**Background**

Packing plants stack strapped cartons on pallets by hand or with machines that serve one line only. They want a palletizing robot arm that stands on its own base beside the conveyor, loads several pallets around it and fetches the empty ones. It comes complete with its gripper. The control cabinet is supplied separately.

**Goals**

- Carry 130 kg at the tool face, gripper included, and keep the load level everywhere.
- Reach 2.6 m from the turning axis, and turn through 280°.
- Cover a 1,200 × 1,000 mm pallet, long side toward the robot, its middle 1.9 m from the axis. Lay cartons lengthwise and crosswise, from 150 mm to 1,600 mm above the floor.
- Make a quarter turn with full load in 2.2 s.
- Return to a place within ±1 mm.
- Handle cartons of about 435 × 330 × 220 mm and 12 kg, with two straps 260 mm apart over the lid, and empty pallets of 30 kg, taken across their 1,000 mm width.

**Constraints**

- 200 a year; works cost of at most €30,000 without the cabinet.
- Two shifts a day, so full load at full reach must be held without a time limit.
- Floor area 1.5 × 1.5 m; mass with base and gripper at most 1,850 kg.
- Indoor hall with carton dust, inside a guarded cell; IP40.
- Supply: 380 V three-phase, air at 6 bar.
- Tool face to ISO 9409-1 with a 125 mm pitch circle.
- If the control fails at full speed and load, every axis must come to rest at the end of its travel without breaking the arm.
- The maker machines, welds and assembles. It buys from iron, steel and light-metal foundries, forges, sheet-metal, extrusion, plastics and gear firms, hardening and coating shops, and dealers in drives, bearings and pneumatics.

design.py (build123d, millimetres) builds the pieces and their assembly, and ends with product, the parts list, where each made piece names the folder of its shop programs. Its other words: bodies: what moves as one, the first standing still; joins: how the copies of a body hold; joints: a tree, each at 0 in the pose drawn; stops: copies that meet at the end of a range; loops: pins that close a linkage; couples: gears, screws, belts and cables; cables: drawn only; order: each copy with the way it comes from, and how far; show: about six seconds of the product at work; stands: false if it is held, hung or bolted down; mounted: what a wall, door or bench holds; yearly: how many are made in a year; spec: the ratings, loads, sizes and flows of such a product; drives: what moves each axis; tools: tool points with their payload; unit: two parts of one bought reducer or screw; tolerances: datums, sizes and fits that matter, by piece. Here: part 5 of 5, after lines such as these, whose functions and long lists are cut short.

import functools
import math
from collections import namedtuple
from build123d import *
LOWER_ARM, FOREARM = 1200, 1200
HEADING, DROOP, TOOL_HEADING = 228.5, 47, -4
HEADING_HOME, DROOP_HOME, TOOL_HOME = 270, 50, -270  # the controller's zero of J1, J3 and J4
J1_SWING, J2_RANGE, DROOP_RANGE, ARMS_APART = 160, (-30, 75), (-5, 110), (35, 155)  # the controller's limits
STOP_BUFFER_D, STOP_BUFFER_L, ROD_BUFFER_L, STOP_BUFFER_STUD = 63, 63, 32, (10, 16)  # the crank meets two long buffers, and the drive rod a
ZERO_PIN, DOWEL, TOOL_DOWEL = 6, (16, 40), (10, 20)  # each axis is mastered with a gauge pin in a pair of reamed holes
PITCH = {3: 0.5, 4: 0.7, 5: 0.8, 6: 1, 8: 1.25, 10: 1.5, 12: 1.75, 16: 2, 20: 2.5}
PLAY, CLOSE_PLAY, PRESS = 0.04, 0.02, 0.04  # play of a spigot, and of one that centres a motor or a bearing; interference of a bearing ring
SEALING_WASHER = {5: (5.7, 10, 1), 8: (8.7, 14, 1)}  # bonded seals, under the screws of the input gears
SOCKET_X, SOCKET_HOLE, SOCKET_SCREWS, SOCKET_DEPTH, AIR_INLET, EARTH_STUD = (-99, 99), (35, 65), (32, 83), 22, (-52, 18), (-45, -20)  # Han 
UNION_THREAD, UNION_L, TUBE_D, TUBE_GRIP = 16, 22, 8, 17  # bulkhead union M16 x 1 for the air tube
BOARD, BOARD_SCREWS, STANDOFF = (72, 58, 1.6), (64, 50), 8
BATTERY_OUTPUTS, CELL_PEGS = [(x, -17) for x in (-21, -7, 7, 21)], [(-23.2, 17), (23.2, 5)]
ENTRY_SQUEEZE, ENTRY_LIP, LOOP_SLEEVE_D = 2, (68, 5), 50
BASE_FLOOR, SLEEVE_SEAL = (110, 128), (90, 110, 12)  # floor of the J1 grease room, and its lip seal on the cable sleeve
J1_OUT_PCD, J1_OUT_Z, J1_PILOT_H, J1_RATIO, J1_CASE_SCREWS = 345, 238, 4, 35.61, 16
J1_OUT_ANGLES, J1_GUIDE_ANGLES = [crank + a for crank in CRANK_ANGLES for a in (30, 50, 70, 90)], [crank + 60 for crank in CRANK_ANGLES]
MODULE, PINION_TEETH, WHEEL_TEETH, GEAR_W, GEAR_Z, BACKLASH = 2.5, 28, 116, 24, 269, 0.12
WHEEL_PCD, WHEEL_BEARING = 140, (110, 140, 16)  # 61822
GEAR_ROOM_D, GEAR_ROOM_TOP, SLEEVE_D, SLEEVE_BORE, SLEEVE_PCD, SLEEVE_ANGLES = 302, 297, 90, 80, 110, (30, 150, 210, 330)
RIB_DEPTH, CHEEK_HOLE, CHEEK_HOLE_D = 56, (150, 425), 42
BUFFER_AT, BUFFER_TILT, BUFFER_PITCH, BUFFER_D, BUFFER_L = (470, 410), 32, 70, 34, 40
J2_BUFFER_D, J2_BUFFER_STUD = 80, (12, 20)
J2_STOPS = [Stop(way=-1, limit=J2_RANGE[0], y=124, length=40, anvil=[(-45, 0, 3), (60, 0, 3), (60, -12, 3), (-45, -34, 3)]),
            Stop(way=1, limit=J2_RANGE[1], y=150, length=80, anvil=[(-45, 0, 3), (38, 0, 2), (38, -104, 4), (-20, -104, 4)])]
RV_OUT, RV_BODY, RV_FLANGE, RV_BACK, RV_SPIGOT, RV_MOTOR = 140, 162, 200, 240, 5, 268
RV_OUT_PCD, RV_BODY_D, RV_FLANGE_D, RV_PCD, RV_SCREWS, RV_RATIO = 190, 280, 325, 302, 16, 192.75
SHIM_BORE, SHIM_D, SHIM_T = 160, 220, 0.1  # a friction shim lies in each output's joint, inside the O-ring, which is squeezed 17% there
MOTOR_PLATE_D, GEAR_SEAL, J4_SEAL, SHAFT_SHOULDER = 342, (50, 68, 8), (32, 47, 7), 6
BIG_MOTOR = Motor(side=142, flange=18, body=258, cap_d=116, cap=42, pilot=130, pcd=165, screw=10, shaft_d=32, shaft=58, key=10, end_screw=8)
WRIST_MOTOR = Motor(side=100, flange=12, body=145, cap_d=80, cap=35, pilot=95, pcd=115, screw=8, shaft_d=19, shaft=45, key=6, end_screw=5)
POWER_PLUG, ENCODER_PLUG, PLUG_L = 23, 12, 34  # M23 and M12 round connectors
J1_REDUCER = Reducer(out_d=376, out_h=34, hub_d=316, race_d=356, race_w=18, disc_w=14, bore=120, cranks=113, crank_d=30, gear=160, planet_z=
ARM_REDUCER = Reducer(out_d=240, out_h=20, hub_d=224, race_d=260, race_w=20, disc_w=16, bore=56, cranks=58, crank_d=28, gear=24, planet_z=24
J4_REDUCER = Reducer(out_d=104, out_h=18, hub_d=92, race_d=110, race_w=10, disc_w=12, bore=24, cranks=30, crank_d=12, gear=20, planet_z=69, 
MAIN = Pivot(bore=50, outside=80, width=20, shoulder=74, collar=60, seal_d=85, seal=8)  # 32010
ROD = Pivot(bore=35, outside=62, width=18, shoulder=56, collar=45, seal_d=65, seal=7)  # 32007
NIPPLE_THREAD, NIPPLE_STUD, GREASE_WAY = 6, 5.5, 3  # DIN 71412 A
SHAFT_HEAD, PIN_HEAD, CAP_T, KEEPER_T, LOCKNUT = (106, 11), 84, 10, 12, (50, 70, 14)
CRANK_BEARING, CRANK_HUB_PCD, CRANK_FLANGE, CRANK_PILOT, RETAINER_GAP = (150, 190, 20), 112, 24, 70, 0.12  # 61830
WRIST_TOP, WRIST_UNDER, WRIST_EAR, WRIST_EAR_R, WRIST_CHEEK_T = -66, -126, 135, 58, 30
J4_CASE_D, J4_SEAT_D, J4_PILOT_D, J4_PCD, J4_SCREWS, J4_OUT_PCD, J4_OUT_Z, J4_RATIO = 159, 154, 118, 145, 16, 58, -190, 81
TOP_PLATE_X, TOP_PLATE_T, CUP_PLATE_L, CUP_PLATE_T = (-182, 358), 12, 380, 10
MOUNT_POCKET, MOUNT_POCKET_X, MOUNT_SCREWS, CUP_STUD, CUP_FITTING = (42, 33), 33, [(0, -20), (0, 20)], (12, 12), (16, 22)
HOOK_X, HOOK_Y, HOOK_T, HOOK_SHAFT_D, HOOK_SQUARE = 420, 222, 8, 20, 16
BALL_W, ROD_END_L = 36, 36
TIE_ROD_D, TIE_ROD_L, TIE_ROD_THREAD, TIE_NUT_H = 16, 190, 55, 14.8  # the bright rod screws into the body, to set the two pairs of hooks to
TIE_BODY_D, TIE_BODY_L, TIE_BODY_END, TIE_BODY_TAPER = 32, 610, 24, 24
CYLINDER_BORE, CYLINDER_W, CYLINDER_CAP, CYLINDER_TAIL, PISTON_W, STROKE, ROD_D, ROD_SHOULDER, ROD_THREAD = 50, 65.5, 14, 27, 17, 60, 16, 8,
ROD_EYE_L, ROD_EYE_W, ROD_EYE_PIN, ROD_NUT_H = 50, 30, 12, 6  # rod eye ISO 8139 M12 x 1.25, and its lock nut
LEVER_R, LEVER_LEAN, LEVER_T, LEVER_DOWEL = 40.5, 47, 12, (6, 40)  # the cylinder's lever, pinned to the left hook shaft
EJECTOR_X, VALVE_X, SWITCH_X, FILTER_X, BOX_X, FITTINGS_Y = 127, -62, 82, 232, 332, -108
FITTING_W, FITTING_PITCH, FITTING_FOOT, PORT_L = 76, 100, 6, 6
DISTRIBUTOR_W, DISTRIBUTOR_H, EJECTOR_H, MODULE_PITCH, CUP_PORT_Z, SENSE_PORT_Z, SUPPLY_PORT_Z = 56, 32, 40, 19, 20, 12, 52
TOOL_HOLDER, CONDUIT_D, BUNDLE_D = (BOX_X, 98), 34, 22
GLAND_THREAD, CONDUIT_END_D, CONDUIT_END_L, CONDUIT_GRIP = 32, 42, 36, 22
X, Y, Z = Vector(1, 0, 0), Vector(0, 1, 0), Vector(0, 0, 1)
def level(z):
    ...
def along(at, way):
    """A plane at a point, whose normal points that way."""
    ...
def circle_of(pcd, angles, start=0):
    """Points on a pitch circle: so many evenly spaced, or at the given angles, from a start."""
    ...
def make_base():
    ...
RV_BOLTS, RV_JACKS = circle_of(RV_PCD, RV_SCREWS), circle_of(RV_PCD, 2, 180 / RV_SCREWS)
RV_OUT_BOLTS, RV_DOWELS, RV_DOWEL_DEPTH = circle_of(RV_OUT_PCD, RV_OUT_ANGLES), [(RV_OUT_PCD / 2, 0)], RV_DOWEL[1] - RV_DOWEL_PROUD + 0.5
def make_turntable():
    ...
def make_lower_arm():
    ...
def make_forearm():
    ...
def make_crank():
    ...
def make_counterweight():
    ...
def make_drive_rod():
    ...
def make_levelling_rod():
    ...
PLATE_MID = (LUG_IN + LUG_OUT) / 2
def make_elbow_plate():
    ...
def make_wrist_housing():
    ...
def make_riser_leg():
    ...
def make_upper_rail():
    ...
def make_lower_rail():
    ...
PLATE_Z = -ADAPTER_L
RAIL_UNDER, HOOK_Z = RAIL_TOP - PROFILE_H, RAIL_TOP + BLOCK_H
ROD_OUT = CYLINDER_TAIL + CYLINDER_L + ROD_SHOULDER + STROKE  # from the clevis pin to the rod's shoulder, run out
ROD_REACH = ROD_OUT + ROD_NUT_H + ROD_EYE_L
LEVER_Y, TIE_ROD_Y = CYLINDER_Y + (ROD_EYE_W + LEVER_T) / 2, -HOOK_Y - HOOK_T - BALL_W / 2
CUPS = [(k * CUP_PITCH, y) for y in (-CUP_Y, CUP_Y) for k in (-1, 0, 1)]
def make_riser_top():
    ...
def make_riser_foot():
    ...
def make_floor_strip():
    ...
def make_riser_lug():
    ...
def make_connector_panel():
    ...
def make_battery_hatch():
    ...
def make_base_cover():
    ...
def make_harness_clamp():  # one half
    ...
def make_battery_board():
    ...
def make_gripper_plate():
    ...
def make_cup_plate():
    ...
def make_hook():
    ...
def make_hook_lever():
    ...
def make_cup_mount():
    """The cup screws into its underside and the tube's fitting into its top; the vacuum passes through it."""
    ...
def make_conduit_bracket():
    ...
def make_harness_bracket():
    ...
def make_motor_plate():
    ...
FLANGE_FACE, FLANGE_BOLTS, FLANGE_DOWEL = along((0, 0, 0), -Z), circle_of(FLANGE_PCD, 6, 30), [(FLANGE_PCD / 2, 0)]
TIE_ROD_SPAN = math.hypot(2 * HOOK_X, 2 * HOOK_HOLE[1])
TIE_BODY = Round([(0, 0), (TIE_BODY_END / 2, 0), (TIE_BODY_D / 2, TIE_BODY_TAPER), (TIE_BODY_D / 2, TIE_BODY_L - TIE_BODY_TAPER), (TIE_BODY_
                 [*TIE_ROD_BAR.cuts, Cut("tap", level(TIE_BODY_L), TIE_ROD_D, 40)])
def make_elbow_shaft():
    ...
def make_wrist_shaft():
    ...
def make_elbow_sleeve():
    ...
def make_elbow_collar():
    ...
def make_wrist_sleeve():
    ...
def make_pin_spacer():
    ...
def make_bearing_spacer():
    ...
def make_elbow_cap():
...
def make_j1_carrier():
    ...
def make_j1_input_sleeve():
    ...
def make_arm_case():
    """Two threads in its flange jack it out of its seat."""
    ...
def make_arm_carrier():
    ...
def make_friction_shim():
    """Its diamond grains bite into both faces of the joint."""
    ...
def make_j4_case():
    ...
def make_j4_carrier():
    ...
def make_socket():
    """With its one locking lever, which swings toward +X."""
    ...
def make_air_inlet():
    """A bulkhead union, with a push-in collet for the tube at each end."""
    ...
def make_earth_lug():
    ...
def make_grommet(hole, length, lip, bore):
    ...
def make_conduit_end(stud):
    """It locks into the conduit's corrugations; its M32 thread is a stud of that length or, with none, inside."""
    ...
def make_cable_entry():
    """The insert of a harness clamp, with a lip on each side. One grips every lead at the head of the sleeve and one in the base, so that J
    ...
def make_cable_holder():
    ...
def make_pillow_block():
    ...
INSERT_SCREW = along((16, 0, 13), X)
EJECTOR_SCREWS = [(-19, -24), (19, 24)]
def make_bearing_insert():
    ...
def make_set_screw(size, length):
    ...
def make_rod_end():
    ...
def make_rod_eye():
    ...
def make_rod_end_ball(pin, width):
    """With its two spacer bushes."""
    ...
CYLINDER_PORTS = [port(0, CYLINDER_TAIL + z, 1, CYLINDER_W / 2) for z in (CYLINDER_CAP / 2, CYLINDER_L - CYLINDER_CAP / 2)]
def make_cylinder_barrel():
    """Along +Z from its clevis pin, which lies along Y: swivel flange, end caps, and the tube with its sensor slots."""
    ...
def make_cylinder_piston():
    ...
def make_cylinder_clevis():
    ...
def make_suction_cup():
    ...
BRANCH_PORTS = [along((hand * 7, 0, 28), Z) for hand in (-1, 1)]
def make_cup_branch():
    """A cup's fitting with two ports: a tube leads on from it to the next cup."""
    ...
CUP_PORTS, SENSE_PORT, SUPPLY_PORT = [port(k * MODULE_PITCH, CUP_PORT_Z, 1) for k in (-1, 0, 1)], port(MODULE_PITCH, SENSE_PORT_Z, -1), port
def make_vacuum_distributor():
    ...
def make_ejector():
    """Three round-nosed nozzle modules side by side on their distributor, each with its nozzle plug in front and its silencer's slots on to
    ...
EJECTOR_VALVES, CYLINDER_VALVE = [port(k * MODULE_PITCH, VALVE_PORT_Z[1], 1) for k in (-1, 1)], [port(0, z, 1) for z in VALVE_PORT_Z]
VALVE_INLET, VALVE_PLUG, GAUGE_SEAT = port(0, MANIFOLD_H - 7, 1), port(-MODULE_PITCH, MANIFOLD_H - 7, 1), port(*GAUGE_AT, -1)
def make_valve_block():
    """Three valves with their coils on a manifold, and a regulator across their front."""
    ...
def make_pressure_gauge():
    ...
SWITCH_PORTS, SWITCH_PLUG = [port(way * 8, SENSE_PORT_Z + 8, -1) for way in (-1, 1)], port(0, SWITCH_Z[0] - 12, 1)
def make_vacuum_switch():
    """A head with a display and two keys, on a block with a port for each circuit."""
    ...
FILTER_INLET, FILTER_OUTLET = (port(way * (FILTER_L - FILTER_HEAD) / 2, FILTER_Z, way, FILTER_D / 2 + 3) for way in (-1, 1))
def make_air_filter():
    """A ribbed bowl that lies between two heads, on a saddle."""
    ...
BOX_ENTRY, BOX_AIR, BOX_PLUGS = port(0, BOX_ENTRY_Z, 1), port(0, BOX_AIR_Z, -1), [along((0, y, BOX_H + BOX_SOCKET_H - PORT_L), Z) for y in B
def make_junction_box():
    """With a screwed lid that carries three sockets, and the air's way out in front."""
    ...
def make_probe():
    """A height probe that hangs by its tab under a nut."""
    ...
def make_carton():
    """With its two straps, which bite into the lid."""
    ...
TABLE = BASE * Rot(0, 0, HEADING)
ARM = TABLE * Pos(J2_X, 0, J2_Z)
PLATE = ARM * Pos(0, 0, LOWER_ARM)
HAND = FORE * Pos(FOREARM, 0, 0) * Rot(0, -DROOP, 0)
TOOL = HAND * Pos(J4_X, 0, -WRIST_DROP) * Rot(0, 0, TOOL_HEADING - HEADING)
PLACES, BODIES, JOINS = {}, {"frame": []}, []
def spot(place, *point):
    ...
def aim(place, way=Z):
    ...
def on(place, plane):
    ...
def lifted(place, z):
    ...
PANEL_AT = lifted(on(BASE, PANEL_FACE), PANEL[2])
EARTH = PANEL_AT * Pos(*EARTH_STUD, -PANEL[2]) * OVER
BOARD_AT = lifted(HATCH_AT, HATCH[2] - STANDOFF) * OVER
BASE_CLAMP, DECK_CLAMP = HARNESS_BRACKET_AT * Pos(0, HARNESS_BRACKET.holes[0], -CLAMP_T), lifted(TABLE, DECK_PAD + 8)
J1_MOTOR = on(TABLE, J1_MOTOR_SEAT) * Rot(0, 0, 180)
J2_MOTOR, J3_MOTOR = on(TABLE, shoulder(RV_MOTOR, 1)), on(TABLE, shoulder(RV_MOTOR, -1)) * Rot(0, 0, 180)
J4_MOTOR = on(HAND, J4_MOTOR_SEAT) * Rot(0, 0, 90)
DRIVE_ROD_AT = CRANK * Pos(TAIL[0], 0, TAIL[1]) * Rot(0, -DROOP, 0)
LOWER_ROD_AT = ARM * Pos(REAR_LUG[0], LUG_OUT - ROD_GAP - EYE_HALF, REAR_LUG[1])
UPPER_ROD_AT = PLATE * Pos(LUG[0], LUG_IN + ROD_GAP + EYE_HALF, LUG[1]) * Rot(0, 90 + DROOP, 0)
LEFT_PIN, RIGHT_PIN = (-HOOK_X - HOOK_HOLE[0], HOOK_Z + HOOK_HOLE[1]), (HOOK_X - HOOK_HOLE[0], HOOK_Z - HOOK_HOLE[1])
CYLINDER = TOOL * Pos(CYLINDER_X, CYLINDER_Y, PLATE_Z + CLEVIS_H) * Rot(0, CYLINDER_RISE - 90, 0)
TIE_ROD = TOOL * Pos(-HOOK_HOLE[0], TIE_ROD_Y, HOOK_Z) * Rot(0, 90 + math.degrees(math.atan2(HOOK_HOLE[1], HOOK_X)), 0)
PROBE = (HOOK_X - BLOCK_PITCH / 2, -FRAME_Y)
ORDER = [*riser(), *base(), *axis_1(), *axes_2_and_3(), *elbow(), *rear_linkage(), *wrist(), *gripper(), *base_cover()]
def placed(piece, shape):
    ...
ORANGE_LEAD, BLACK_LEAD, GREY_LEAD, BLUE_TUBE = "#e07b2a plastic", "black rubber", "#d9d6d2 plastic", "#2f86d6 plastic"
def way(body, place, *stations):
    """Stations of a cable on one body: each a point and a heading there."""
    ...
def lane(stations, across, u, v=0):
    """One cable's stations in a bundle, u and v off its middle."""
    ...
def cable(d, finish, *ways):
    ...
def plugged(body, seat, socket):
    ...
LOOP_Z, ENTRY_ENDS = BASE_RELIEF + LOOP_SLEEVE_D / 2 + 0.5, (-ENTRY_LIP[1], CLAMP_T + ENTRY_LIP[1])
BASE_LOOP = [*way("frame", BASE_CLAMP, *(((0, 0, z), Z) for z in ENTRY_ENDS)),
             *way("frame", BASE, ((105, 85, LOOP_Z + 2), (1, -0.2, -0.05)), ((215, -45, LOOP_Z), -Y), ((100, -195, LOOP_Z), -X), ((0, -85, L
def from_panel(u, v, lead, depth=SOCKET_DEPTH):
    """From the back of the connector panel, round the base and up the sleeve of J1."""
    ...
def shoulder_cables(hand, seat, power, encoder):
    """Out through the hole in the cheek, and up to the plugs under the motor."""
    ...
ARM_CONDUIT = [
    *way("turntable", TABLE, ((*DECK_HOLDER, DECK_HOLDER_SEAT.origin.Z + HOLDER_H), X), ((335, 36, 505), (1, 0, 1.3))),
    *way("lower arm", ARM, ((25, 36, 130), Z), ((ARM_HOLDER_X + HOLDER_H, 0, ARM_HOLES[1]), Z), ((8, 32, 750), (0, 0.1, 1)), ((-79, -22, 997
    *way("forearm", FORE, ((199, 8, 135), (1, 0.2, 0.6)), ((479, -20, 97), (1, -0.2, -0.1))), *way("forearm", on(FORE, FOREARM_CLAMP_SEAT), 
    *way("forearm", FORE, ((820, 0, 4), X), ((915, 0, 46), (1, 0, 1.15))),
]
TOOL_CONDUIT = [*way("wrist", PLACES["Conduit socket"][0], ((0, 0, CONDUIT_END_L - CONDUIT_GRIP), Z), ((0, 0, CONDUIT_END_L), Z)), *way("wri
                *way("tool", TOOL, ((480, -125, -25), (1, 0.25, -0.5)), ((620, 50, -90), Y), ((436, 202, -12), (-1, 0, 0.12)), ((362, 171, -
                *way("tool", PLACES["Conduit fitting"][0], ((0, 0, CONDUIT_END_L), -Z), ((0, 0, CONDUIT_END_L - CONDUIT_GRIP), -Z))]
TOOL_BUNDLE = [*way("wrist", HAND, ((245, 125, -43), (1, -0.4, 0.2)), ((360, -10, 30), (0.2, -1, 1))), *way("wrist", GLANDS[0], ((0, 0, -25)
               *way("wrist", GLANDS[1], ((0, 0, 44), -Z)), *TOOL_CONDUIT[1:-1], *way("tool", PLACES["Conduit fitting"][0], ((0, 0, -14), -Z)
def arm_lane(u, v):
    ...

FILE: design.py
def robot_cables():
    power, signal = SOCKET_X
    return [
        cable(13, ORANGE_LEAD, from_panel(power, 0, "J1 power"), way("turntable", TABLE, ((35, 115, 420), (0.3, 1, 0.2))), plugged("turntable", J1_MOTOR, power_socket(BIG_MOTOR))),
        cable(7, BLACK_LEAD, from_panel(signal - 10, 20, "J1 encoder"), way("turntable", TABLE, ((62, 130, 500), (0.4, 1, 1)), ((72, 208, 570), Z)), plugged("turntable", J1_MOTOR, encoder_socket(BIG_MOTOR))),
        *shoulder_cables(1, J2_MOTOR, from_panel(power - 5, -16, "J2 power"), from_panel(signal - 5, -8, "J2 encoder")),
        *shoulder_cables(-1, J3_MOTOR, from_panel(power + 10, 24, "J3 power"), from_panel(signal + 5, 20, "J3 encoder")),
        cable(9, ORANGE_LEAD, from_panel(power - 5, 24, "J4 power"), arm_lane(-5, 5), way("wrist", HAND, ((170, 85, -45), -Y)), plugged("wrist", J4_MOTOR, power_socket(WRIST_MOTOR))),
        cable(7, BLACK_LEAD, from_panel(signal + 5, 8, "J4 encoder"), arm_lane(-5, -5), way("wrist", HAND, ((205, 110, 20), Z), ((140, 66, 96), -X), ((107, 33, 96), -Y)),
              plugged("wrist", J4_MOTOR, encoder_socket(WRIST_MOTOR))),
        cable(7, GREY_LEAD, from_panel(signal + 5, -24, "tool"), arm_lane(5, 5), lane(TOOL_BUNDLE, aim(HAND, (-0.2, 0, 1)), -4.5)),
        cable(TUBE_D, BLUE_TUBE, from_panel(*AIR_INLET, "air", UNION_L - TUBE_GRIP), arm_lane(5, -5), lane(TOOL_BUNDLE, aim(HAND, (-0.2, 0, 1)), 4.5)),
        cable(CONDUIT_D, BLACK_LEAD, ARM_CONDUIT),
        cable(LOOP_SLEEVE_D, "black plastic", BASE_LOOP[1:], way("turntable", DECK_CLAMP, ((0, 0, ENTRY_ENDS[0]), Z))),
        cable(4, "#9bbf2e plastic", way("frame", PANEL_AT, ((power - 8, -28, -SOCKET_DEPTH), -Z), ((power + 20, -30, -52), X)), way("frame", EARTH, ((-14, 0, 10), -Z))),
        *(cable(3, "red plastic", way("frame", BOARD_AT, ((x, y, BOARD[2] + 7), Z)), way("frame", PANEL_AT, ((60, 30 + k, -65 + 5 * k), X), ((signal + 9 - 6 * k, 26, -SOCKET_DEPTH), Z)))
          for k, (x, y) in enumerate(BATTERY_OUTPUTS)),
    ]


def gripper_cables():
    def mouth(piece, plane, copy=0, body="tool"):
        return body, lifted(on(PLACES[piece][copy], plane), PORT_L)

    def run(d, finish, start, end, *stations):
        """From one port to another, by stations whose heights count from the gripper plate."""
        return cable(d, finish, way(*start, ((0, 0, 0), Z)), way("tool", lifted(TOOL, PLATE_Z), *stations), way(*end, ((0, 0, 0), -Z)))

    def to_cup(copy, outlet, cup):
        x, y, drop = (2 * copy - 1) * EJECTOR_X + CUP_PORTS[outlet].origin.X, back + 30, -TOP_PLATE_T - 6
        across = (CUPS[cup][0] - x, CUPS[cup][1] - y, -16)
        return run(6, BLUE_TUBE, mouth("Vacuum distributor", CUP_PORTS[outlet], copy), ("tool", lifted(PLACES["Cup fitting"][cup], CUP_FITTING[1])),
                   ((x, y, drop + 8), -Z), ((x + across[0] / 2, y + across[1] / 2, drop - 30), across))

    front, back = FITTINGS_Y - FITTING_W / 2 - PORT_L, FITTINGS_Y + FITTING_W / 2 + PORT_L
    return [
        cable(CONDUIT_D, BLACK_LEAD, TOOL_CONDUIT),
        run(12, BLUE_TUBE, mouth("Junction box", BOX_AIR), mouth("Air filter", FILTER_INLET), ((FILTER_X + 24, front - 62, 12), -X)),
        run(8, BLUE_TUBE, mouth("Air filter", FILTER_OUTLET), mouth("Valve block", VALVE_INLET), ((200, 70, 14), -X), ((0, 70, 13), -X), ((VALVE_X, 0, 16), -Y)),
        run(6, BLUE_TUBE, mouth("Valve block", EJECTOR_VALVES[0]), mouth("Ejector", SUPPLY_PORT), ((-104, back + 25, 47), (-1, 0, 0.3))),
        run(6, BLUE_TUBE, mouth("Valve block", EJECTOR_VALVES[1]), mouth("Ejector", SUPPLY_PORT, 1), ((-50, 0, 40), Y), ((20, 56, 42), X), ((EJECTOR_X, -20, 50), -Y)),
        *(run(6, BLUE_TUBE, mouth("Valve block", outlet), mouth("Cylinder barrel", inlet, body="cylinder"), ((x, y, z), -X))
          for outlet, inlet, (x, y, z) in zip(CYLINDER_VALVE, CYLINDER_PORTS, ((-150, 20, 26), (-190, 44, 36)))),
        *(run(4, BLUE_TUBE, mouth("Vacuum distributor", SENSE_PORT, copy), mouth("Vacuum switch", SWITCH_PORTS[copy]), *(((x, front - 24, SENSE_PORT_Z), X * heading) for x in xs))
          for copy, heading, xs in ((0, 1, (-82, 48)), (1, -1, (118,)))),
        run(5, BLACK_LEAD, mouth("Junction box", BOX_PLUGS[2]), mouth("Valve block", VALVE_PLUG), ((BOX_X - 22, -72, 95), (-1, 0.8, -0.1)), ((200, 84, 6), -X), ((-10, 84, 6), -X), ((-81, 0, 13), -Y)),
        run(4, BLACK_LEAD, mouth("Junction box", BOX_PLUGS[1]), mouth("Vacuum switch", SWITCH_PLUG), ((BOX_X - 22, -102, 90), (-1, 0.3, 0)), ((200, -20, 30), (-1, 0.6, -0.3)), ((120, 0, 22), -X)),
        run(4, BLACK_LEAD, mouth("Junction box", BOX_PLUGS[0]), ("tool", TOOL * Pos(PROBE[0], PROBE[1] + 34, RAIL_UNDER + 24)), ((BOX_X + 20, -131, 89), (1, -0.3, 0)), ((BOX_X + 41, -137, 66), (0.1, -0.1, -1))),
        # The second ejector feeds the middle cups alone; the first feeds the four that cross a strap, the last two of them by way of the branch.
        *(to_cup(copy, outlet, cup) for copy, outlet, cup in ((0, 0, 0), (0, 1, 3), (1, 0, 1), (1, 1, 4))),
        run(6, BLUE_TUBE, mouth("Vacuum distributor", CUP_PORTS[2]), mouth("Cup branch", BRANCH_PORTS[0]), ((MODULE_PITCH - EJECTOR_X, back + 30, -10), -Z), ((0, 135, -48), X)),
        run(6, BLUE_TUBE, mouth("Cup branch", BRANCH_PORTS[1]), ("tool", lifted(PLACES["Cup fitting"][2], CUP_FITTING[1])), ((170, 0, -40), -Y)),
    ]


if __name__ == "__main__":
    assembly = Compound(children=[
        *placed("Riser leg", make_riser_leg()),  # Riser leg
        *placed("Upper rail", make_upper_rail()),  # Upper rail
        *placed("Lower rail", make_lower_rail()),  # Lower rail
        *placed("Riser foot", make_riser_foot()),  # Riser foot
        *placed("Riser lug", make_riser_lug()),  # Riser lug
        *placed("Floor strip", make_floor_strip()),  # Floor strip
        *placed("Riser top", make_riser_top()),  # Riser top
        *placed("Floor anchor", make_anchor()),  # Floor anchor
        *placed("Base", make_base()),  # Base
        *placed("Battery hatch", make_battery_hatch()),  # Battery hatch
        *placed("Standoff", ring(3, 4.2, STANDOFF)),  # Standoff
        *placed("Sleeve seal", make_seal(SLEEVE_D - PLAY, *SLEEVE_SEAL[1:])),  # Sleeve seal
        *placed("O ring 380", make_o_ring(380)),  # O ring 380
        *placed("Harness bracket", make_harness_bracket()),  # Harness bracket
        *placed("Harness clamp", make_harness_clamp()),  # Harness clamp
        *placed("Base cover", make_base_cover()),  # Base cover
        *placed("Stop pin", make_stop_pin()),  # Stop pin
        *placed("Stop tyre", make_stop_tyre()),  # Stop tyre
        *placed("Stop pin screw", make_set_screw(8, 30)),  # Stop pin screw
        *placed("Drain plug", make_set_screw(10, 10)),  # Drain plug
        *placed("Stop buffer", make_stud_part(*STOP_BUFFER_STUD, STOP_BUFFER_D, STOP_BUFFER_L)),  # Stop buffer
        *placed("Rod buffer", make_stud_part(*STOP_BUFFER_STUD, STOP_BUFFER_D, ROD_BUFFER_L)),  # Rod buffer

        *placed("Back buffer", make_stud_part(*J2_BUFFER_STUD, J2_BUFFER_D, J2_STOPS[0].length)),  # Back buffer
        *placed("Forward buffer", make_stud_part(*J2_BUFFER_STUD, J2_BUFFER_D, J2_STOPS[1].length)),  # Forward buffer
        *placed("Buffer", make_stud_part(8, 14, BUFFER_D, BUFFER_L)),  # Buffer
        *placed("Connector panel", make_connector_panel()),  # Connector panel
        *placed("Earth stud", make_screw(6, 16)),  # Earth stud
        *placed("Lock washer", ring(6.4, 11, 0.7)),  # Lock washer
        *placed("Earth lug", make_earth_lug()),  # Earth lug
        *placed("Nut M6", make_nut(6, 10, 5.2)),  # Nut M6
        *placed("Air inlet", make_air_inlet()),  # Air inlet
        *placed("Thin nut M16", make_nut(UNION_THREAD, 24, 8)),  # Thin nut M16
        *placed("Power socket", make_socket()),  # Power socket
        *placed("Signal socket", make_socket()),  # Signal socket
        *placed("Battery board", make_battery_board()),  # Battery board
        *placed("Centre gear", make_centre_gear()),  # Centre gear
        *placed("Turntable", make_turntable()),  # Turntable
        *placed("J1 reducer case", make_j1_case()),  # J1 reducer case
        *placed("J1 reducer main bearing", make_main_bearing(J1_REDUCER)),  # J1 reducer main bearing
        *placed("J1 reducer carrier", make_j1_carrier()),  # J1 reducer carrier
        *placed("J1 reducer disc", make_cycloid_disc(J1_REDUCER)),  # J1 reducer disc
        *placed("J1 reducer crankshaft", make_crankshaft(J1_REDUCER)),  # J1 reducer crankshaft
        *placed("J1 reducer input", make_j1_input_sleeve()),  # J1 reducer input
        *placed("O ring 312", make_o_ring(312)),  # O ring 312
        *placed("Gear bearing inner", make_inner_ring(*WHEEL_BEARING)),  # Gear bearing inner
        *placed("Gear bearing outer", make_outer_ring(*WHEEL_BEARING)),  # Gear bearing outer
        *placed("O ring 90", make_o_ring(90)),  # O ring 90
        *placed("Cable sleeve", make_cable_sleeve()),  # Cable sleeve
        *placed("Sleeve bush", make_grommet(SLEEVE_BORE, 14, SLEEVE_BORE + 4, SLEEVE_BORE - 7)),  # Sleeve bush
        *placed("Cable entry", make_cable_entry()),  # Cable entry
        *placed("Cable holder", make_cable_holder()),  # Cable holder
        *placed("Holder liner", ring(BUNDLE_D, CONDUIT_D + 0.6, 20)),  # Holder liner
        *placed("Grommet", make_grommet(CHEEK_HOLE_D, 26, CHEEK_HOLE_D + 10, CHEEK_HOLE_D - 9)),  # Grommet
        *placed("O ring 124", make_o_ring(124)),  # O ring 124
        *placed("Grease plug", make_grease_plug()),  # Grease plug
        *placed("Axis motor housing", make_motor_housing(BIG_MOTOR)),  # Axis motor housing
        *placed("Axis motor stator", make_motor_stator(BIG_MOTOR)),  # Axis motor stator
        *placed("Axis motor bearing", make_motor_bearing(BIG_MOTOR)),  # Axis motor bearing
        *placed("Axis motor brake", make_motor_brake(BIG_MOTOR)),  # Axis motor brake
        *placed("Axis motor encoder", make_motor_encoder(BIG_MOTOR)),  # Axis motor encoder
        *placed("Axis motor rotor", make_motor_rotor(BIG_MOTOR)),  # Axis motor rotor
        *placed("J1 pinion", make_j1_pinion()),  # J1 pinion
        *placed("Pinion washer", make_pinion_washer()),  # Pinion washer
        *placed("Power plug", make_plug(POWER_PLUG)),  # Power plug
        *placed("Encoder plug", make_plug(ENCODER_PLUG)),  # Encoder plug
        *placed("Lower arm", make_lower_arm()),  # Lower arm
        *placed("Crank hub", make_crank_hub()),  # Crank hub
        *placed("Crank bearing outer", make_outer_ring(*CRANK_BEARING)),  # Crank bearing outer
        *placed("Crank bearing inner", make_inner_ring(*CRANK_BEARING)),  # Crank bearing inner
        *placed("Crank", make_crank()),  # Crank
        *placed("O ring 134", make_o_ring(134)),  # O ring 134
        *placed("Motor plate", make_motor_plate()),  # Motor plate
        *placed("Arm reducer case", make_arm_case()),  # Arm reducer case
        *placed("Arm reducer main bearing", make_main_bearing(ARM_REDUCER)),  # Arm reducer main bearing
        *placed("Arm reducer carrier", make_arm_carrier()),  # Arm reducer carrier
        *placed("Arm reducer disc", make_cycloid_disc(ARM_REDUCER, RV_OUT_BOLTS)),  # Arm reducer disc
        *placed("Arm reducer crankshaft", make_crankshaft(ARM_REDUCER)),  # Arm reducer crankshaft
        *placed("O ring 222", make_o_ring(222)),  # O ring 222
        *placed("Friction shim", make_friction_shim()),  # Friction shim
        *placed("O ring 268", make_o_ring(268)),  # O ring 268
        *placed("Gear seal", make_seal(*GEAR_SEAL)),  # Gear seal
        *placed("Arm reducer input", make_input_gear(ARM_REDUCER, BIG_MOTOR, RV_MOTOR - RV_OUT, GEAR_SEAL[0])),  # Arm reducer input
        *placed("Sealing washer M8", ring(*SEALING_WASHER[8])),  # Sealing washer M8
        *placed("Forearm", make_forearm()),  # Forearm
        *placed("Main bearing cup", make_bearing_cup(MAIN)),  # Main bearing cup
        *placed("Main bearing cone", make_bearing_cone(MAIN)),  # Main bearing cone
        *placed("Main seal", make_seal(MAIN.collar, MAIN.seal_d, MAIN.seal)),  # Main seal
        *placed("Grease nipple", make_grease_nipple()),  # Grease nipple
        *placed("Vent plug", make_set_screw(NIPPLE_THREAD, 6)),  # Vent plug
        *placed("Elbow shaft", make_elbow_shaft()),  # Elbow shaft
        *placed("Elbow sleeve", make_elbow_sleeve()),  # Elbow sleeve
        *placed("Elbow plate", make_elbow_plate()),  # Elbow plate
        *placed("Elbow collar", make_elbow_collar()),  # Elbow collar
        *placed("Locknut", make_locknut()),  # Locknut
        *placed("Nut cap", make_nut_cap()),  # Nut cap
        *placed("Elbow cap", make_elbow_cap()),  # Elbow cap
        *placed("Drive rod", make_drive_rod()),  # Drive rod
        *placed("Rod bearing cup", make_bearing_cup(ROD)),  # Rod bearing cup
        *placed("Rod bearing cone", make_bearing_cone(ROD)),  # Rod bearing cone
        *placed("Rod seal", make_seal(ROD.collar, ROD.seal_d, ROD.seal)),  # Rod seal
        *placed("Bearing spacer", make_bearing_spacer()),  # Bearing spacer
        *placed("Fork pin", make_fork_pin()),  # Fork pin
        *placed("Pin cup", make_pin_cup()),  # Pin cup
        *placed("Levelling rod", make_levelling_rod()),  # Levelling rod
        *placed("Lug pin", make_lug_pin()),  # Lug pin
        *placed("Pin spacer", make_pin_spacer()),  # Pin spacer
        *placed("Pin keeper", make_pin_keeper()),  # Pin keeper
        *placed("Counterweight", make_counterweight()),  # Counterweight
        *placed("Wrist housing", make_wrist_housing()),  # Wrist housing
        *placed("O ring 118", make_o_ring(118)),  # O ring 118
        *placed("J4 reducer case", make_j4_case()),  # J4 reducer case
        *placed("J4 reducer main bearing", make_main_bearing(J4_REDUCER)),  # J4 reducer main bearing
        *placed("J4 reducer carrier", make_j4_carrier()),  # J4 reducer carrier
        *placed("J4 reducer disc", make_cycloid_disc(J4_REDUCER)),  # J4 reducer disc
        *placed("J4 reducer crankshaft", make_crankshaft(J4_REDUCER)),  # J4 reducer crankshaft
        *placed("O ring 36", make_o_ring(36)),  # O ring 36
        *placed("Wrist gear seal", make_seal(*J4_SEAL)),  # Wrist gear seal
        *placed("Wrist motor housing", make_motor_housing(WRIST_MOTOR)),  # Wrist motor housing
        *placed("Wrist motor stator", make_motor_stator(WRIST_MOTOR)),  # Wrist motor stator
        *placed("Wrist motor bearing", make_motor_bearing(WRIST_MOTOR)),  # Wrist motor bearing
        *placed("Wrist motor brake", make_motor_brake(WRIST_MOTOR)),  # Wrist motor brake
        *placed("Wrist motor encoder", make_motor_encoder(WRIST_MOTOR)),  # Wrist motor encoder
        *placed("Wrist motor rotor", make_motor_rotor(WRIST_MOTOR)),  # Wrist motor rotor
        *placed("J4 reducer input", make_input_gear(J4_REDUCER, WRIST_MOTOR, WRIST_TOP - J4_OUT_Z, J4_SEAL[0])),  # J4 reducer input
        *placed("Sealing washer M5", ring(*SEALING_WASHER[5])),  # Sealing washer M5
        *placed("Tool flange", make_tool_flange()),  # Tool flange
        *placed("Wrist shaft", make_wrist_shaft()),  # Wrist shaft
        *placed("Wrist sleeve", make_wrist_sleeve()),  # Wrist sleeve
        *placed("Conduit bracket", make_conduit_bracket()),  # Conduit bracket
        *placed("Cable gland", make_stud_part(GLAND_THREAD, 12, 40, 20, 24)),  # Cable gland
        *placed("Gland nut", make_nut(GLAND_THREAD, 38, 6)),  # Gland nut
        *placed("Conduit socket", make_conduit_end(0)),  # Conduit socket
        *placed("Conduit fitting", make_conduit_end(12)),  # Conduit fitting
        *placed("Frame rail", make_frame_rail()),  # Frame rail
        *placed("Cross rail", make_cross_rail()),  # Cross rail
        *placed("Gripper plate", make_gripper_plate()),  # Gripper plate
        *placed("Cup plate", make_cup_plate()),  # Cup plate
        *placed("Cup mount", make_cup_mount()),  # Cup mount
        *placed("Cup fitting", make_stud_part(*CUP_STUD, *CUP_FITTING, 6)),  # Cup fitting
        *placed("Cup branch", make_cup_branch()),  # Cup branch
        *placed("Port plug", make_stud_part(6, 13, 8, 5)),  # Port plug
        *placed("Suction cup", make_suction_cup()),  # Suction cup
        *placed("Thin nut M12", make_nut(12, 18, 6)),  # Thin nut M12
        *placed("Nut M8", make_nut(8, 13, 6.8)),  # Nut M8
        *placed("Hook shaft", make_hook_shaft()),  # Hook shaft
        *placed("Hook lever", make_hook_lever()),  # Hook lever
        *placed("Bearing insert", make_bearing_insert()),  # Bearing insert
        *placed("Pillow block", make_pillow_block()),  # Pillow block
        *placed("Hook", make_hook()),  # Hook
        *placed("Set screw", make_set_screw(5, 6)),  # Set screw
        *placed("Wide washer", ring(8.4, 24, 2)),  # Wide washer
        *placed("Nut M10", make_nut(10, 16, 8.4)),  # Nut M10
        *placed("Nut M12", make_nut(12, 18, 10.8)),  # Nut M12
        *placed("Nut M16", make_nut(TIE_ROD_D, 24, TIE_NUT_H)),  # Nut M16
        *placed("Height probe", make_probe()),  # Height probe
        *placed("Cylinder clevis", make_cylinder_clevis()),  # Cylinder clevis
        *placed("Cylinder barrel", make_cylinder_barrel()),  # Cylinder barrel
        *placed("Cylinder piston", make_cylinder_piston()),  # Cylinder piston
        *placed("Rod end", make_rod_end()),  # Rod end
        *placed("Rod end ball", make_rod_end_ball(10, BALL_W)),  # Rod end ball
        *placed("Rod eye", make_rod_eye()),  # Rod eye
        *placed("Rod eye ball", make_rod_end_ball(ROD_EYE_PIN, ROD_EYE_W)),  # Rod eye ball
        *placed("Tie rod", make_tie_rod()),  # Tie rod
        *placed("Tie rod body", make_tie_rod_body()),  # Tie rod body
        *placed("Vacuum distributor", make_vacuum_distributor()),  # Vacuum distributor
        *placed("Ejector", make_ejector()),  # Ejector
        *placed("Valve block", make_valve_block()),  # Valve block
        *placed("Pressure gauge", make_pressure_gauge()),  # Pressure gauge
        *placed("Vacuum switch", make_vacuum_switch()),  # Vacuum switch
        *placed("Air filter", make_air_filter()),  # Air filter
        *placed("Junction box", make_junction_box()),  # Junction box
        *placed("Dowel 6x40", make_dowel(*LEVER_DOWEL)),  # Dowel 6x40
        *placed("Dowel 10x20", make_dowel(*TOOL_DOWEL)),  # Dowel 10x20
        *placed("Dowel 16x40", make_dowel(*DOWEL)),  # Dowel 16x40
        *placed("Diamond pin", make_diamond_pin()),  # Diamond pin
        *placed("Washer M8", ring(8.4, 16, 1.6)),  # Washer M8
        *placed("Tool adapter", make_tool_adapter()),  # Tool adapter
        *placed("Carton", make_carton()),  # Carton
        *placed("Screw M3x6", make_screw(3, 6)),  # Screw M3x6
        *placed("Screw M4x6", make_screw(4, 6)),  # Screw M4x6
        *placed("Screw M4x8", make_screw(4, 8)),  # Screw M4x8
        *placed("Screw M4x50", make_screw(4, 50)),  # Screw M4x50
        *placed("Screw M5x16", make_screw(5, 16)),  # Screw M5x16
        *placed("Screw M5x20", make_screw(5, 20)),  # Screw M5x20
        *placed("Screw M6x12", make_screw(6, 12)),  # Screw M6x12
        *placed("Screw M6x16", make_screw(6, 16)),  # Screw M6x16
        *placed("Screw M6x20", make_screw(6, 20)),  # Screw M6x20
        *placed("Screw M6x30", make_screw(6, 30)),  # Screw M6x30
        *placed("Screw M6x40", make_screw(6, 40)),  # Screw M6x40
        *placed("Screw M6x60", make_screw(6, 60)),  # Screw M6x60
        *placed("Screw M8x20", make_screw(8, 20)),  # Screw M8x20
        *placed("Screw M8x25", make_screw(8, 25)),  # Screw M8x25
        *placed("Screw M8x30", make_screw(8, 30)),  # Screw M8x30
        *placed("Screw M8x50", make_screw(8, 50)),  # Screw M8x50
        *placed("Screw M8x65", make_screw(8, 65)),  # Screw M8x65
        *placed("Screw M8x100", make_screw(8, 100)),  # Screw M8x100
        *placed("Screw M8x110", make_screw(8, 110)),  # Screw M8x110
        *placed("Screw M10x30", make_screw(10, 30)),  # Screw M10x30
        *placed("Screw M10x35", make_screw(10, 35)),  # Screw M10x35
        *placed("Screw M10x55", make_screw(10, 55)),  # Screw M10x55
        *placed("Screw M12x30", make_screw(12, 30)),  # Screw M12x30
        *placed("Screw M12x50", make_screw(12, 50)),  # Screw M12x50
        *placed("Screw M12x55", make_screw(12, 55)),  # Screw M12x55
        *placed("Screw M12x80", make_screw(12, 80)),  # Screw M12x80
        *placed("Screw M16x65", make_screw(16, 65)),  # Screw M16x65
        *placed("Screw M16x100", make_screw(16, 100)),  # Screw M16x100
        *placed("Screw M16x120", make_screw(16, 120)),  # Screw M16x120
        *placed("Screw M20x40", make_screw(20, 40)),  # Screw M20x40
    ])

# ---------------------------------------------------------------- The product

RED, GREY, YELLOW = "#b3202c paint", "#868ca3 paint", "#e6df1e paint"
ALUMINIUM, BLACKENED, NICKEL, STEEL, BLACK = "aluminium", "blackened steel", "nickel", "steel", "black plastic"
MADE = [
    ("cast iron", RED, ["Base", "Counterweight"]),
    ("ductile iron", RED, ["Turntable", "Crank", "Drive rod", "Levelling rod", "Elbow plate"]),
    ("aluminium A356", RED, ["Lower arm", "Forearm", "Wrist housing"]),  # the foundry heat-treats them to T6
    ("mild steel S235", GREY, ["Riser leg", "Upper rail", "Lower rail", "Riser top", "Riser foot", "Floor strip", "Riser lug"]),
    ("mild steel S235", RED, ["Motor plate", "Stop pin", "Connector panel", "Battery hatch"]),
    ("mild steel S235", YELLOW, ["Hook"]),
    ("stainless steel 304", "stainless steel", ["Conduit bracket", "Harness bracket", "Base cover"]),
    ("TPU", "white plastic", ["Stop tyre"]),
    ("alloy steel 42CrMo4", NICKEL, ["Elbow shaft", "Wrist shaft"]),
    ("alloy steel 42CrMo4", RED, ["Fork pin", "Lug pin"]),
    ("steel C45", BLACKENED, ["Crank hub", "Cable sleeve", "Elbow sleeve", "Elbow collar", "Wrist sleeve", "Pin spacer", "Pin cup", "Pinion washer"]),
    ("steel C45", STEEL, ["Bearing spacer"]),
    ("steel C45", RED, ["Pin keeper", "Tool flange"]),
    ("steel C45", NICKEL, ["Tool adapter", "Hook shaft"]),
    ("mild steel S235", NICKEL, ["Hook lever"]),
    ("case-hardening steel 16MnCr5", STEEL, ["J1 pinion", "Centre gear"]),
    ("aluminium 6061-T6", RED, ["Elbow cap", "Nut cap"]),
    ("aluminium 6061-T6", ALUMINIUM, ["Gripper plate", "Cup plate", "Cup mount", "Harness clamp"]),
    ("aluminium 6063-T6", ALUMINIUM, ["Frame rail", "Cross rail"]),
    ("FR4", "green plastic", ["Battery board"]),
]


def threads(plane, d, length, points=((0, 0),), male=False, pitch=None):
    """Threads that run from points of a plane against its normal."""
    return [{"male": male, "d": d, "pitch": pitch or PITCH[d], "from": spot(plane.location, *p), "to": spot(plane.location, *p, -length)} for p in points]


def bought(name, finish, grams, thread=(), material="steel", **more):
    return {"bought": name, "finish": finish, "material": material, "grams": grams, **({"threads": thread} if thread else {}), **more}


def motor_pieces(kind, m, name, grams):
    sockets = threads(power_socket(m), POWER_PLUG, -10, male=True, pitch=1) + threads(encoder_socket(m), ENCODER_PLUG, -10, male=True, pitch=1)
    parts = [("housing", RED, 0.3, sockets), ("stator", "copper", 0.35, ()), ("rotor", STEEL, 0.22, threads(along((0, 0, -m.shaft), -Z), m.end_screw, 2.8 * m.end_screw)),
             ("brake", BLACKENED, 0.1, ()), ("encoder", BLACK, 0.01, ()), ("bearing", STEEL, 0.01, ())]
    return {f"{kind} {part}": bought(name, finish, round(share * grams), thread) for part, finish, share, thread in parts}


def reducer_pieces(kind, name, grams, input_share=0.02, **tapped):
    parts = [("case", RED, 0.33), ("carrier", RED, 0.39), ("disc", STEEL, 0.07), ("main bearing", STEEL, 0.04), ("crankshaft", STEEL, 0.013), ("input", STEEL, input_share)]
    return {f"{kind} {part}": bought(name, finish, round(share * grams), tapped.get(part)) for part, finish, share in parts}


def hinge(name, on_body, body, place, way=Y, **more):
    return {"name": name, "type": "hinge", "on": on_body, "moves": body, "at": spot(place), "axis": aim(place, way), **more}


def loop(first, second, place):
    return {"between": [first, second], "at": spot(place), "axis": aim(place, Y)}


def drive(axis, kind, copy, torques, ratio, limit, speed):
    """What motor and gearing give at 80% efficiency; the controller holds the peak to the reducer's momentary limit."""
    rated, peak = (round(min(0.8 * ratio * torque, limit)) for torque in torques)
    return {"joint": axis, "by": [f"{kind} stator-{copy}", f"{kind} rotor-{copy}"], "rated": rated, "peak": peak, "speed": speed, "brake": True}


AXIS_TORQUE, WRIST_TORQUE = (28, 76), (3.2, 9.5)  # N m, rated and peak; the motors are chosen for the load
CYLINDER_UNIT = "compact air cylinder ISO 21287 50 x 60 with swivel flange and clevis foot, 6 bar"
ROD_EYE_UNIT = "rod end bearing ISO 8139 M12 x 1.25 with two spacer bushes"
SCREW_FINISH = {**dict.fromkeys(("M12x80", "M12x50", "M10x35", "M6x16"), RED), **dict.fromkeys(("M8x20", "M10x55", "M12x55"), "zinc steel")}

product = {
    "name": "Four-axis palletizing robot, 130 kg",
    "yearly": 200,
    "pieces": {
        **{piece: {"folder": piece.lower().replace(" ", "_"), "material": material, "finish": finish} for material, finish, pieces in MADE for piece in pieces},
        "Tie rod": {"folder": "tie_rod", "material": "steel C45", "finish": NICKEL, "threads": threads(level(TIE_ROD_L), TIE_ROD_D, TIE_ROD_THREAD, male=True)},
        "Tie rod body": {"folder": "tie_rod_body", "material": "aluminium 6061-T6", "finish": "#a3a3b0 paint", "threads": threads(level(TIE_BODY_L), TIE_ROD_D, TIE_BODY.cuts[-1].depth)},
        # Class 12.9. Every screw, nut and stud but the earth's is set with medium thread locker, which also seals the threads that run through.
        **{piece: {"bought": "ISO4762 " + piece.split()[1], "finish": SCREW_FINISH.get(piece.split()[1], BLACKENED)} for piece in PLACES if piece.startswith("Screw")},
        **{piece: {"bought": f"ORING {piece.split()[2]}x3", "material": "rubber NBR"} for piece in PLACES if piece.startswith("O ring")},
        **{f"Sealing washer M{size}": bought(f"bonded sealing washer {bore} x {d} x {t}", "zinc steel", round(0.005 * (d * d - bore * bore) * t, 1)) for size, (bore, d, t) in SEALING_WASHER.items()},
        **{piece: {"bought": "ISO2338 " + piece.split()[1]} for piece in PLACES if piece.startswith("Dowel")},
        "Diamond pin": bought("hardened locating pin with diamond head, 20 m6 x 30", STEEL, 60),
        "Friction shim": bought(f"diamond-coated friction shim {SHIM_D} x {SHIM_BORE} x {SHIM_T}, cut to the bolt pattern", NICKEL, 12),
        "Grease nipple": bought("grease nipple DIN 71412 A, M6 x 1", "zinc steel", 3, threads(level(0), NIPPLE_THREAD, NIPPLE_STUD, male=True)), "Vent plug": {"bought": "ISO4026 M6x6"},
        "Thin nut M12": {"bought": "ISO4035 M12x1.25"}, "Thin nut M16": {"bought": "ISO4035 M16x1"}, "Washer M8": {"bought": "ISO7089 M8"},
        "Stop pin screw": {"bought": "ISO4026 M8x30"}, "Drain plug": {"bought": "ISO4026 M10x10"},
        "Earth stud": {"bought": "ISO4762 M6x16", "finish": "zinc steel"}, "Earth lug": bought("ring cable lug for 4 mm2, tinned", "tin", 2.5, material="copper"),
        "Lock washer": bought("toothed lock washer DIN 6798, 6.4", "zinc steel", 0.35), "Nut M6": {"bought": "ISO4032 M6"},
        "Nut M8": {"bought": "ISO4032 M8"}, "Nut M10": {"bought": "ISO4032 M10"}, "Nut M12": {"bought": "ISO4032 M12"}, "Nut M16": {"bought": "ISO4032 M16"},
        "Set screw": {"bought": "ISO4026 M5x6"}, "Standoff": {"bought": "STANDOFF M3x8"},
        **motor_pieces("Axis motor", BIG_MOTOR, "AC servo motor 380 V 5 kW, 28 N m, 1700 rpm, with thermal protector, 24 V brake and absolute encoder", 25000),
        **motor_pieces("Wrist motor", WRIST_MOTOR, "AC servo motor 380 V 1 kW, 3.2 N m, 3000 rpm, with thermal protector, 24 V brake and absolute encoder", 5000),
        **reducer_pieces("J1 reducer", "hollow cycloidal reducer RV-320C", 79500, carrier=threads(FLANGE_FACE, 16, 26, circle_of(J1_OUT_PCD, J1_OUT_ANGLES)),
                         input=threads(along((0, 0, J1_OUT_Z - GEAR_Z - 3), -Z), 8, 16, circle_of(WHEEL_PCD, 6))),
        **reducer_pieces("Arm reducer", "cycloidal reducer with through-bolted output, 4900 N m, 192.75:1", 57200, input_share=0.012,
                         case=threads(level(RV_BACK - RV_SPIGOT - RV_OUT), 12, RV_BACK - RV_SPIGOT - RV_FLANGE, RV_JACKS)),
        **reducer_pieces("J4 reducer", "cycloidal reducer RV-42N, 81:1", 6300, carrier=threads(FLANGE_FACE, 8, 17, circle_of(J4_OUT_PCD, 8))),
        "Main bearing cup": bought("tapered roller bearing 32010", STEEL, 120), "Main bearing cone": bought("tapered roller bearing 32010", STEEL, 250),
        "Rod bearing cup": bought("tapered roller bearing 32007", STEEL, 75), "Rod bearing cone": bought("tapered roller bearing 32007", STEEL, 150),
        "Gear bearing inner": bought("ball bearing 61822 C3, 110 x 140 x 16", STEEL, 200), "Gear bearing outer": bought("ball bearing 61822 C3, 110 x 140 x 16", STEEL, 300),
        "Crank bearing inner": bought("ball bearing 61830-2RS C3, 150 x 190 x 20", STEEL, 470), "Crank bearing outer": bought("ball bearing 61830-2RS C3, 150 x 190 x 20", STEEL, 730),
        "Main seal": bought("shaft seal 60 x 85 x 8", "black rubber", 36, material="rubber NBR"), "Rod seal": bought("shaft seal 45 x 65 x 7", "black rubber", 21, material="rubber NBR"),
        "Gear seal": bought("shaft seal 50 x 68 x 8", "black rubber", 24, material="rubber FKM"), "Wrist gear seal": bought("shaft seal 32 x 47 x 7", "black rubber", 12, material="rubber FKM"),
        "Sleeve seal": bought("shaft seal 90 x 110 x 12", "black rubber", 60, material="rubber NBR"),
        "Locknut": bought("shaft nut with locking screw KMFE 10, M50 x 1.5", STEEL, 160, threads(level(LOCKNUT[2]), LOCKNUT[0], LOCKNUT[2], pitch=1.5)),
        "Wide washer": bought("wide washer ISO 7093, 8.4 x 24 x 2", "zinc steel", 6),
        "Floor anchor": bought("bonded floor anchor with washer and nut, 20 mm", "#5d6275 paint", 250),
        "Buffer": bought("polyurethane buffer 34 x 40 with M8 stud", "white plastic", 55, threads(level(0), 8, 14, male=True), "TPU"),
        **{piece: bought(f"polyurethane buffer {STOP_BUFFER_D} x {length} with M10 stud, 95 Shore A", BLACK, grams, threads(level(0), *STOP_BUFFER_STUD, male=True), "TPU")
           for piece, length, grams in (("Stop buffer", STOP_BUFFER_L, 295), ("Rod buffer", ROD_BUFFER_L, 180))},
        **{piece: bought(f"polyurethane buffer {J2_BUFFER_D} x {stop.length} with M12 stud, 95 Shore A", BLACK, 6 * stop.length + 110, threads(level(0), *J2_BUFFER_STUD, male=True), "TPU")
           for piece, stop in zip(("Back buffer", "Forward buffer"), J2_STOPS)},
        "Grease plug": bought("grease plug M10 with sealing ring", RED, 11, threads(level(0), 10, 10, male=True)),
        "Air inlet": bought("push-in bulkhead union for 8 mm air tube, M16 x 1", NICKEL, 45, threads(level(0), UNION_THREAD, UNION_L - 4, male=True, pitch=1), "brass"),
        "Power socket": bought("keyed bulkhead connector Han 10B with one lever, 12 poles and earth, 690 V 40 A", "grey paint", 240, material="aluminium"),
        "Signal socket": bought("keyed bulkhead connector Han 10B with one lever, 42 poles, 250 V 10 A", "grey paint", 220, material="aluminium"),
        "Power plug": bought("keyed power plug M23, 630 V 30 A", RED, 110, threads(FLANGE_FACE, POWER_PLUG, 11, pitch=1), "zinc"),
        "Encoder plug": bought("keyed signal plug M12, 8 poles", NICKEL, 25, threads(FLANGE_FACE, ENCODER_PLUG, 11, pitch=1), "zinc"),
        "Cable gland": bought("cable and conduit gland M32 x 1.5", "white plastic", 24, threads(level(0), GLAND_THREAD, 12, male=True, pitch=1.5), "PA6"),
        "Gland nut": bought("gland nut M32 x 1.5", "white plastic", 3, threads(level(6), GLAND_THREAD, 6, pitch=1.5), "PA6"),
        "Conduit socket": bought("conduit fitting 34, inside thread M32 x 1.5", BLACK, 24, threads(FLANGE_FACE, GLAND_THREAD, 12, pitch=1.5), "PA6"),
        "Conduit fitting": bought("conduit fitting 34, outside thread M32 x 1.5", BLACK, 30, threads(level(0), GLAND_THREAD, 12, male=True, pitch=1.5), "PA6"),
        "Holder liner": bought("slit rubber insert 34 x 22 for a conduit holder", "black rubber", 14, material="rubber NBR"),
        "Sleeve bush": bought("cable grommet 80, open", "black rubber", 22, material="rubber NBR"),
        "Cable holder": bought("conduit holder 34", BLACK, 45, material="PA6"),  # its ring opens on a hinge
        "Grommet": bought("cable grommet 42", "black rubber", 20, material="rubber NBR"), "Cable entry": bought("split cable entry grommet 62 for ten leads, with two lips", "black rubber", 90, material="rubber NBR"),
        "Pillow block": bought("pillow block bearing KP004", "zinc", 130, material="zinc"), "Bearing insert": bought("pillow block bearing KP004", STEEL, 75, threads(INSERT_SCREW, 5, 6)),
        "Rod end": bought("rod end bearing SA10 with two spacer bushes", "zinc steel", 55, threads(along((ROD_END_L + 18, 0, 0), X), 10, 17.8, male=True)),
        "Rod end ball": bought("rod end bearing SA10 with two spacer bushes", STEEL, 33),
        "Rod eye": bought(ROD_EYE_UNIT, "zinc steel", 90, threads(along((ROD_EYE_L, 0, 0), X), ROD_EYE_PIN, ROD_THREAD, pitch=1.25)), "Rod eye ball": bought(ROD_EYE_UNIT, STEEL, 45),
        "Cylinder barrel": bought(CYLINDER_UNIT, ALUMINIUM, 720, material="aluminium"), "Cylinder clevis": bought(CYLINDER_UNIT, ALUMINIUM, 140, material="aluminium"),
        "Cylinder piston": bought(CYLINDER_UNIT, "chrome", 240, threads(level(ROD_OUT + ROD_THREAD), ROD_EYE_PIN, ROD_THREAD, male=True, pitch=1.25)),
        "Suction cup": bought("flat suction cup 116 on an M12 stud", "black rubber", 110, threads(level(CUP_STUD[1]), *CUP_STUD, male=True), "rubber NBR"),  # the stud is steel
        "Cup fitting": bought("push-in fitting for 6 mm tube, M12, with sealing ring", NICKEL, 30, threads(level(0), *CUP_STUD, male=True), "brass"),
        "Cup branch": bought("forked push-in fitting for two 6 mm tubes, M12, with sealing ring", NICKEL, 45, threads(level(0), *CUP_STUD, male=True), "brass"),
        "Port plug": bought("plug for a 6 mm push-in port", BLACK, 1, material="PA6"),
        "Ejector": bought("three-stage vacuum ejector, 6 bar", "#1496e1 plastic", 150, material="PA6"),
        "Vacuum distributor": bought("vacuum distributor block with filter screen, three ports", ALUMINIUM, 320, threads(level(DISTRIBUTOR_H), 4, 12, EJECTOR_SCREWS), "aluminium"),
        "Valve block": bought("solenoid valve block with regulator, three valves, 24 V 3 W", "#232f52 plastic", 480, threads(GAUGE_SEAT, 10, 10, pitch=1), "PA6"),
        "Pressure gauge": bought("pressure gauge 26, 10 bar, M10 x 1", "white plastic", 20, threads(level(0), 10, 8, male=True, pitch=1), "brass"),
        "Vacuum switch": bought("vacuum switch with display, two channels, 24 V", "white plastic", 130, material="PA6"),
        "Air filter": bought("in-line compressed air filter, 10 bar", "#3b3d45 plastic", 280, material="PA6"),
        "Junction box": bought("tool I/O junction box, 24 V", BLACK, 190, threads(BOX_ENTRY, GLAND_THREAD, 14, pitch=1.5), "PA6"),
        "Height probe": bought("plunger height sensor, 24 V", "stainless steel", 110),
        "Carton": bought("carton 436 x 330 x 222", "#a4805c paint", 12000, material="card", prop=True),
    },
    "bodies": BODIES,  # discs and crankshafts also turn within their carriers, and the carton is held by vacuum only
    "joins": JOINS,

    # The controller keeps the arms 35 to 155 degrees apart, so J2 and J3 each have their whole range only with the other set as under "after".
    # Past its limits J1 meets the stop pin, J2 the buffers at its heel, J3 the one on the deck, and the linkage the two on the lower arm's back.
    "joints": [
        hinge("J1", "frame", "turntable", TABLE, Z, range=[HEADING_HOME - HEADING - J1_SWING, HEADING_HOME - HEADING + J1_SWING]),
        hinge("J2", "turntable", "lower arm", ARM, range=list(J2_RANGE), after={"J3": -27}),
        hinge("J3", "turntable", "crank", ARM, range=[droop - DROOP for droop in DROOP_RANGE], after={"J2": 58}),
        hinge("elbow", "lower arm", "forearm", PLATE),
        hinge("drive rod pin", "crank", "drive rod", DRIVE_ROD_AT),
        hinge("plate pivot", "lower arm", "elbow plate", PLATE * Pos(0, PLATE_MID, 0)),
        hinge("lower rod pin", "turntable", "lower rod", LOWER_ROD_AT),
        hinge("upper rod pin", "elbow plate", "upper rod", UPPER_ROD_AT),
        hinge("wrist pivot", "forearm", "wrist", HAND),
        hinge("J4", "wrist", "tool", TOOL, Z, range=[HEADING - TOOL_HEADING + TOOL_HOME - 180, HEADING - TOOL_HEADING + TOOL_HOME + 180]),
        hinge("centre gear", "turntable", "centre gear", lifted(TABLE, GEAR_Z), Z),
        hinge("J1 rotor", "turntable", "J1 rotor", J1_MOTOR, Z),
        hinge("J2 rotor", "turntable", "J2 rotor", J2_MOTOR, Z),
        hinge("J3 rotor", "turntable", "J3 rotor", J3_MOTOR, -Z),
        hinge("J4 rotor", "wrist", "J4 rotor", J4_MOTOR, Z),
        hinge("cylinder pivot", "tool", "cylinder", CYLINDER),
        {"name": "hooks", "type": "slide", "on": "cylinder", "moves": "piston", "at": spot(CYLINDER), "axis": aim(CYLINDER, -Z), "range": [0, STROKE]},
        hinge("left hook shaft", "tool", "left hooks", TOOL * Pos(-HOOK_X, 0, HOOK_Z)),
        hinge("right hook shaft", "tool", "right hooks", TOOL * Pos(HOOK_X, 0, HOOK_Z)),
        hinge("tie rod pin", "left hooks", "tie rod", TOOL * Pos(LEFT_PIN[0], TIE_ROD_Y, LEFT_PIN[1])),
    ],
    "loops": [
        loop("drive rod", "forearm", lifted(DRIVE_ROD_AT, LOWER_ARM)),
        loop("lower rod", "elbow plate", lifted(LOWER_ROD_AT, LOWER_ARM)),
        loop("upper rod", "wrist", lifted(UPPER_ROD_AT, FOREARM)),
        loop("piston", "left hooks", lifted(CYLINDER, ROD_REACH)),
        loop("tie rod", "right hooks", lifted(TIE_ROD, TIE_ROD_SPAN / 2)),
    ],
    "stops": [{"joint": "hooks", "at": at, "between": ["Cylinder piston-1", "Cylinder barrel-1"]} for at in (0, STROKE)],
    "couples": [
        {"follows": "centre gear", "drive": "J1", "ratio": J1_RATIO - 1, "between": ["J1 reducer input-1", "J1 reducer carrier-1"], "unit": True},  # seen from the turntable
        {"follows": "J1 rotor", "drive": "centre gear", "ratio": -WHEEL_TEETH / PINION_TEETH, "between": ["J1 pinion-1", "Centre gear-1"]},
        {"follows": "J2 rotor", "drive": "J2", "ratio": RV_RATIO, "between": ["Arm reducer input-1", "Arm reducer crankshaft-1"], "unit": True},
        {"follows": "J3 rotor", "drive": "J3", "ratio": RV_RATIO, "between": ["Arm reducer input-2", "Arm reducer crankshaft-4"], "unit": True},
        {"follows": "J4 rotor", "drive": "J4", "ratio": J4_RATIO, "between": ["J4 reducer input-1", "J4 reducer crankshaft-1"], "unit": True},
    ],
    # The 130 kg on the flange include the gripper. At full reach J2 then holds 3,850 N m, 89% of its rating, and asks 5,900 N m to reach
    # its speed in 0.3 s; J1, with 2,150 kg m2, asks 6,000 N m to reach its speed in 0.4 s.
    "drives": [
        drive("J1", "Axis motor", 1, AXIS_TORQUE, (J1_RATIO - 1) * WHEEL_TEETH / PINION_TEETH, 7840, 63.8),
        drive("J2", "Axis motor", 2, AXIS_TORQUE, RV_RATIO, 12250, 53),
        drive("J3", "Axis motor", 3, AXIS_TORQUE, RV_RATIO, 12250, 53),
        drive("J4", "Wrist motor", 1, WRIST_TORQUE, J4_RATIO, 1029, 200),
        {"joint": "hooks", "by": ["Cylinder barrel-1", "Cylinder piston-1"], "rated": 1057, "peak": 1178, "speed": 100},  # pull and push at 6 bar
    ],
    "tools": [{"on": "Tool flange-1", "at": spot(TOOL), "payload_kg": 130}],
    # The drives, the brake outputs and the stop circuit, which cuts all four drives, are in the controller's own cabinet. At the connector panel:
    #   380 V three-phase from one servo drive a motor: J1, J2, J3 11 A (30 A peak) in 4 x 2.5 mm2, J4 3 A (9 A peak) in 4 x 0.75 mm2; power socket, orange cables.
    #   24 V from each drive's brake output, 1 A: signal socket, then a pair in the same orange cable. Earth: power socket to its own stud, and on to each motor.
    #   5 V, 0.2 A and RS-485 from each drive to its encoder, and a pair to the thermal protector; signal socket, black cables.
    #   3.6 V, 0.4 mA from the battery board to the encoders' turn counters: four red leads, which join the black cables behind the signal socket.
    #   24 V, 2 A tool supply with three valve outputs and three inputs (both vacuum circuits, height probe): grey cable, black conduit, junction box.
    #   Air, 6 bar: blue tube to the valves; the two for the ejectors are normally open, so that a stop drops no carton.
    "cables": [*robot_cables(), *gripper_cables()],
    "tolerances": {"together": [["Crank hub", "Crank"], ["Hook lever", "Hook shaft"]]},  # reamed as pairs, through hub and lever, and kept paired
    "order": ORDER,
    "show": [
        {"move": {"J2": 10, "J3": -28}, "seconds": 1},
        {"move": {"J1": 85, "J2": 35, "J3": -30, "J4": -85}, "seconds": 1.6},
        {"move": {"J2": 55, "J3": 5}, "seconds": 1},
        {"move": {"J2": 20, "J3": -40}, "seconds": 1},
        {"move": {"hooks": STROKE, "J4": -190}, "seconds": 0.8},
        {"move": {"J1": 0, "J2": 0, "J3": 0, "J4": 0, "hooks": 0}, "seconds": 1.6},
    ],
    "stands": False,  # anchored inside a guarded cell, whose fence keeps hands from the linkage
    "mounted": [name for name in BODIES["frame"] if name.startswith(("Floor", "Riser foot"))],
    "spec": {"grams": 1_650_000, "volts": 380, "ip": 40, "mates": [["Tool flange-1", "PCD 125"]]},
}
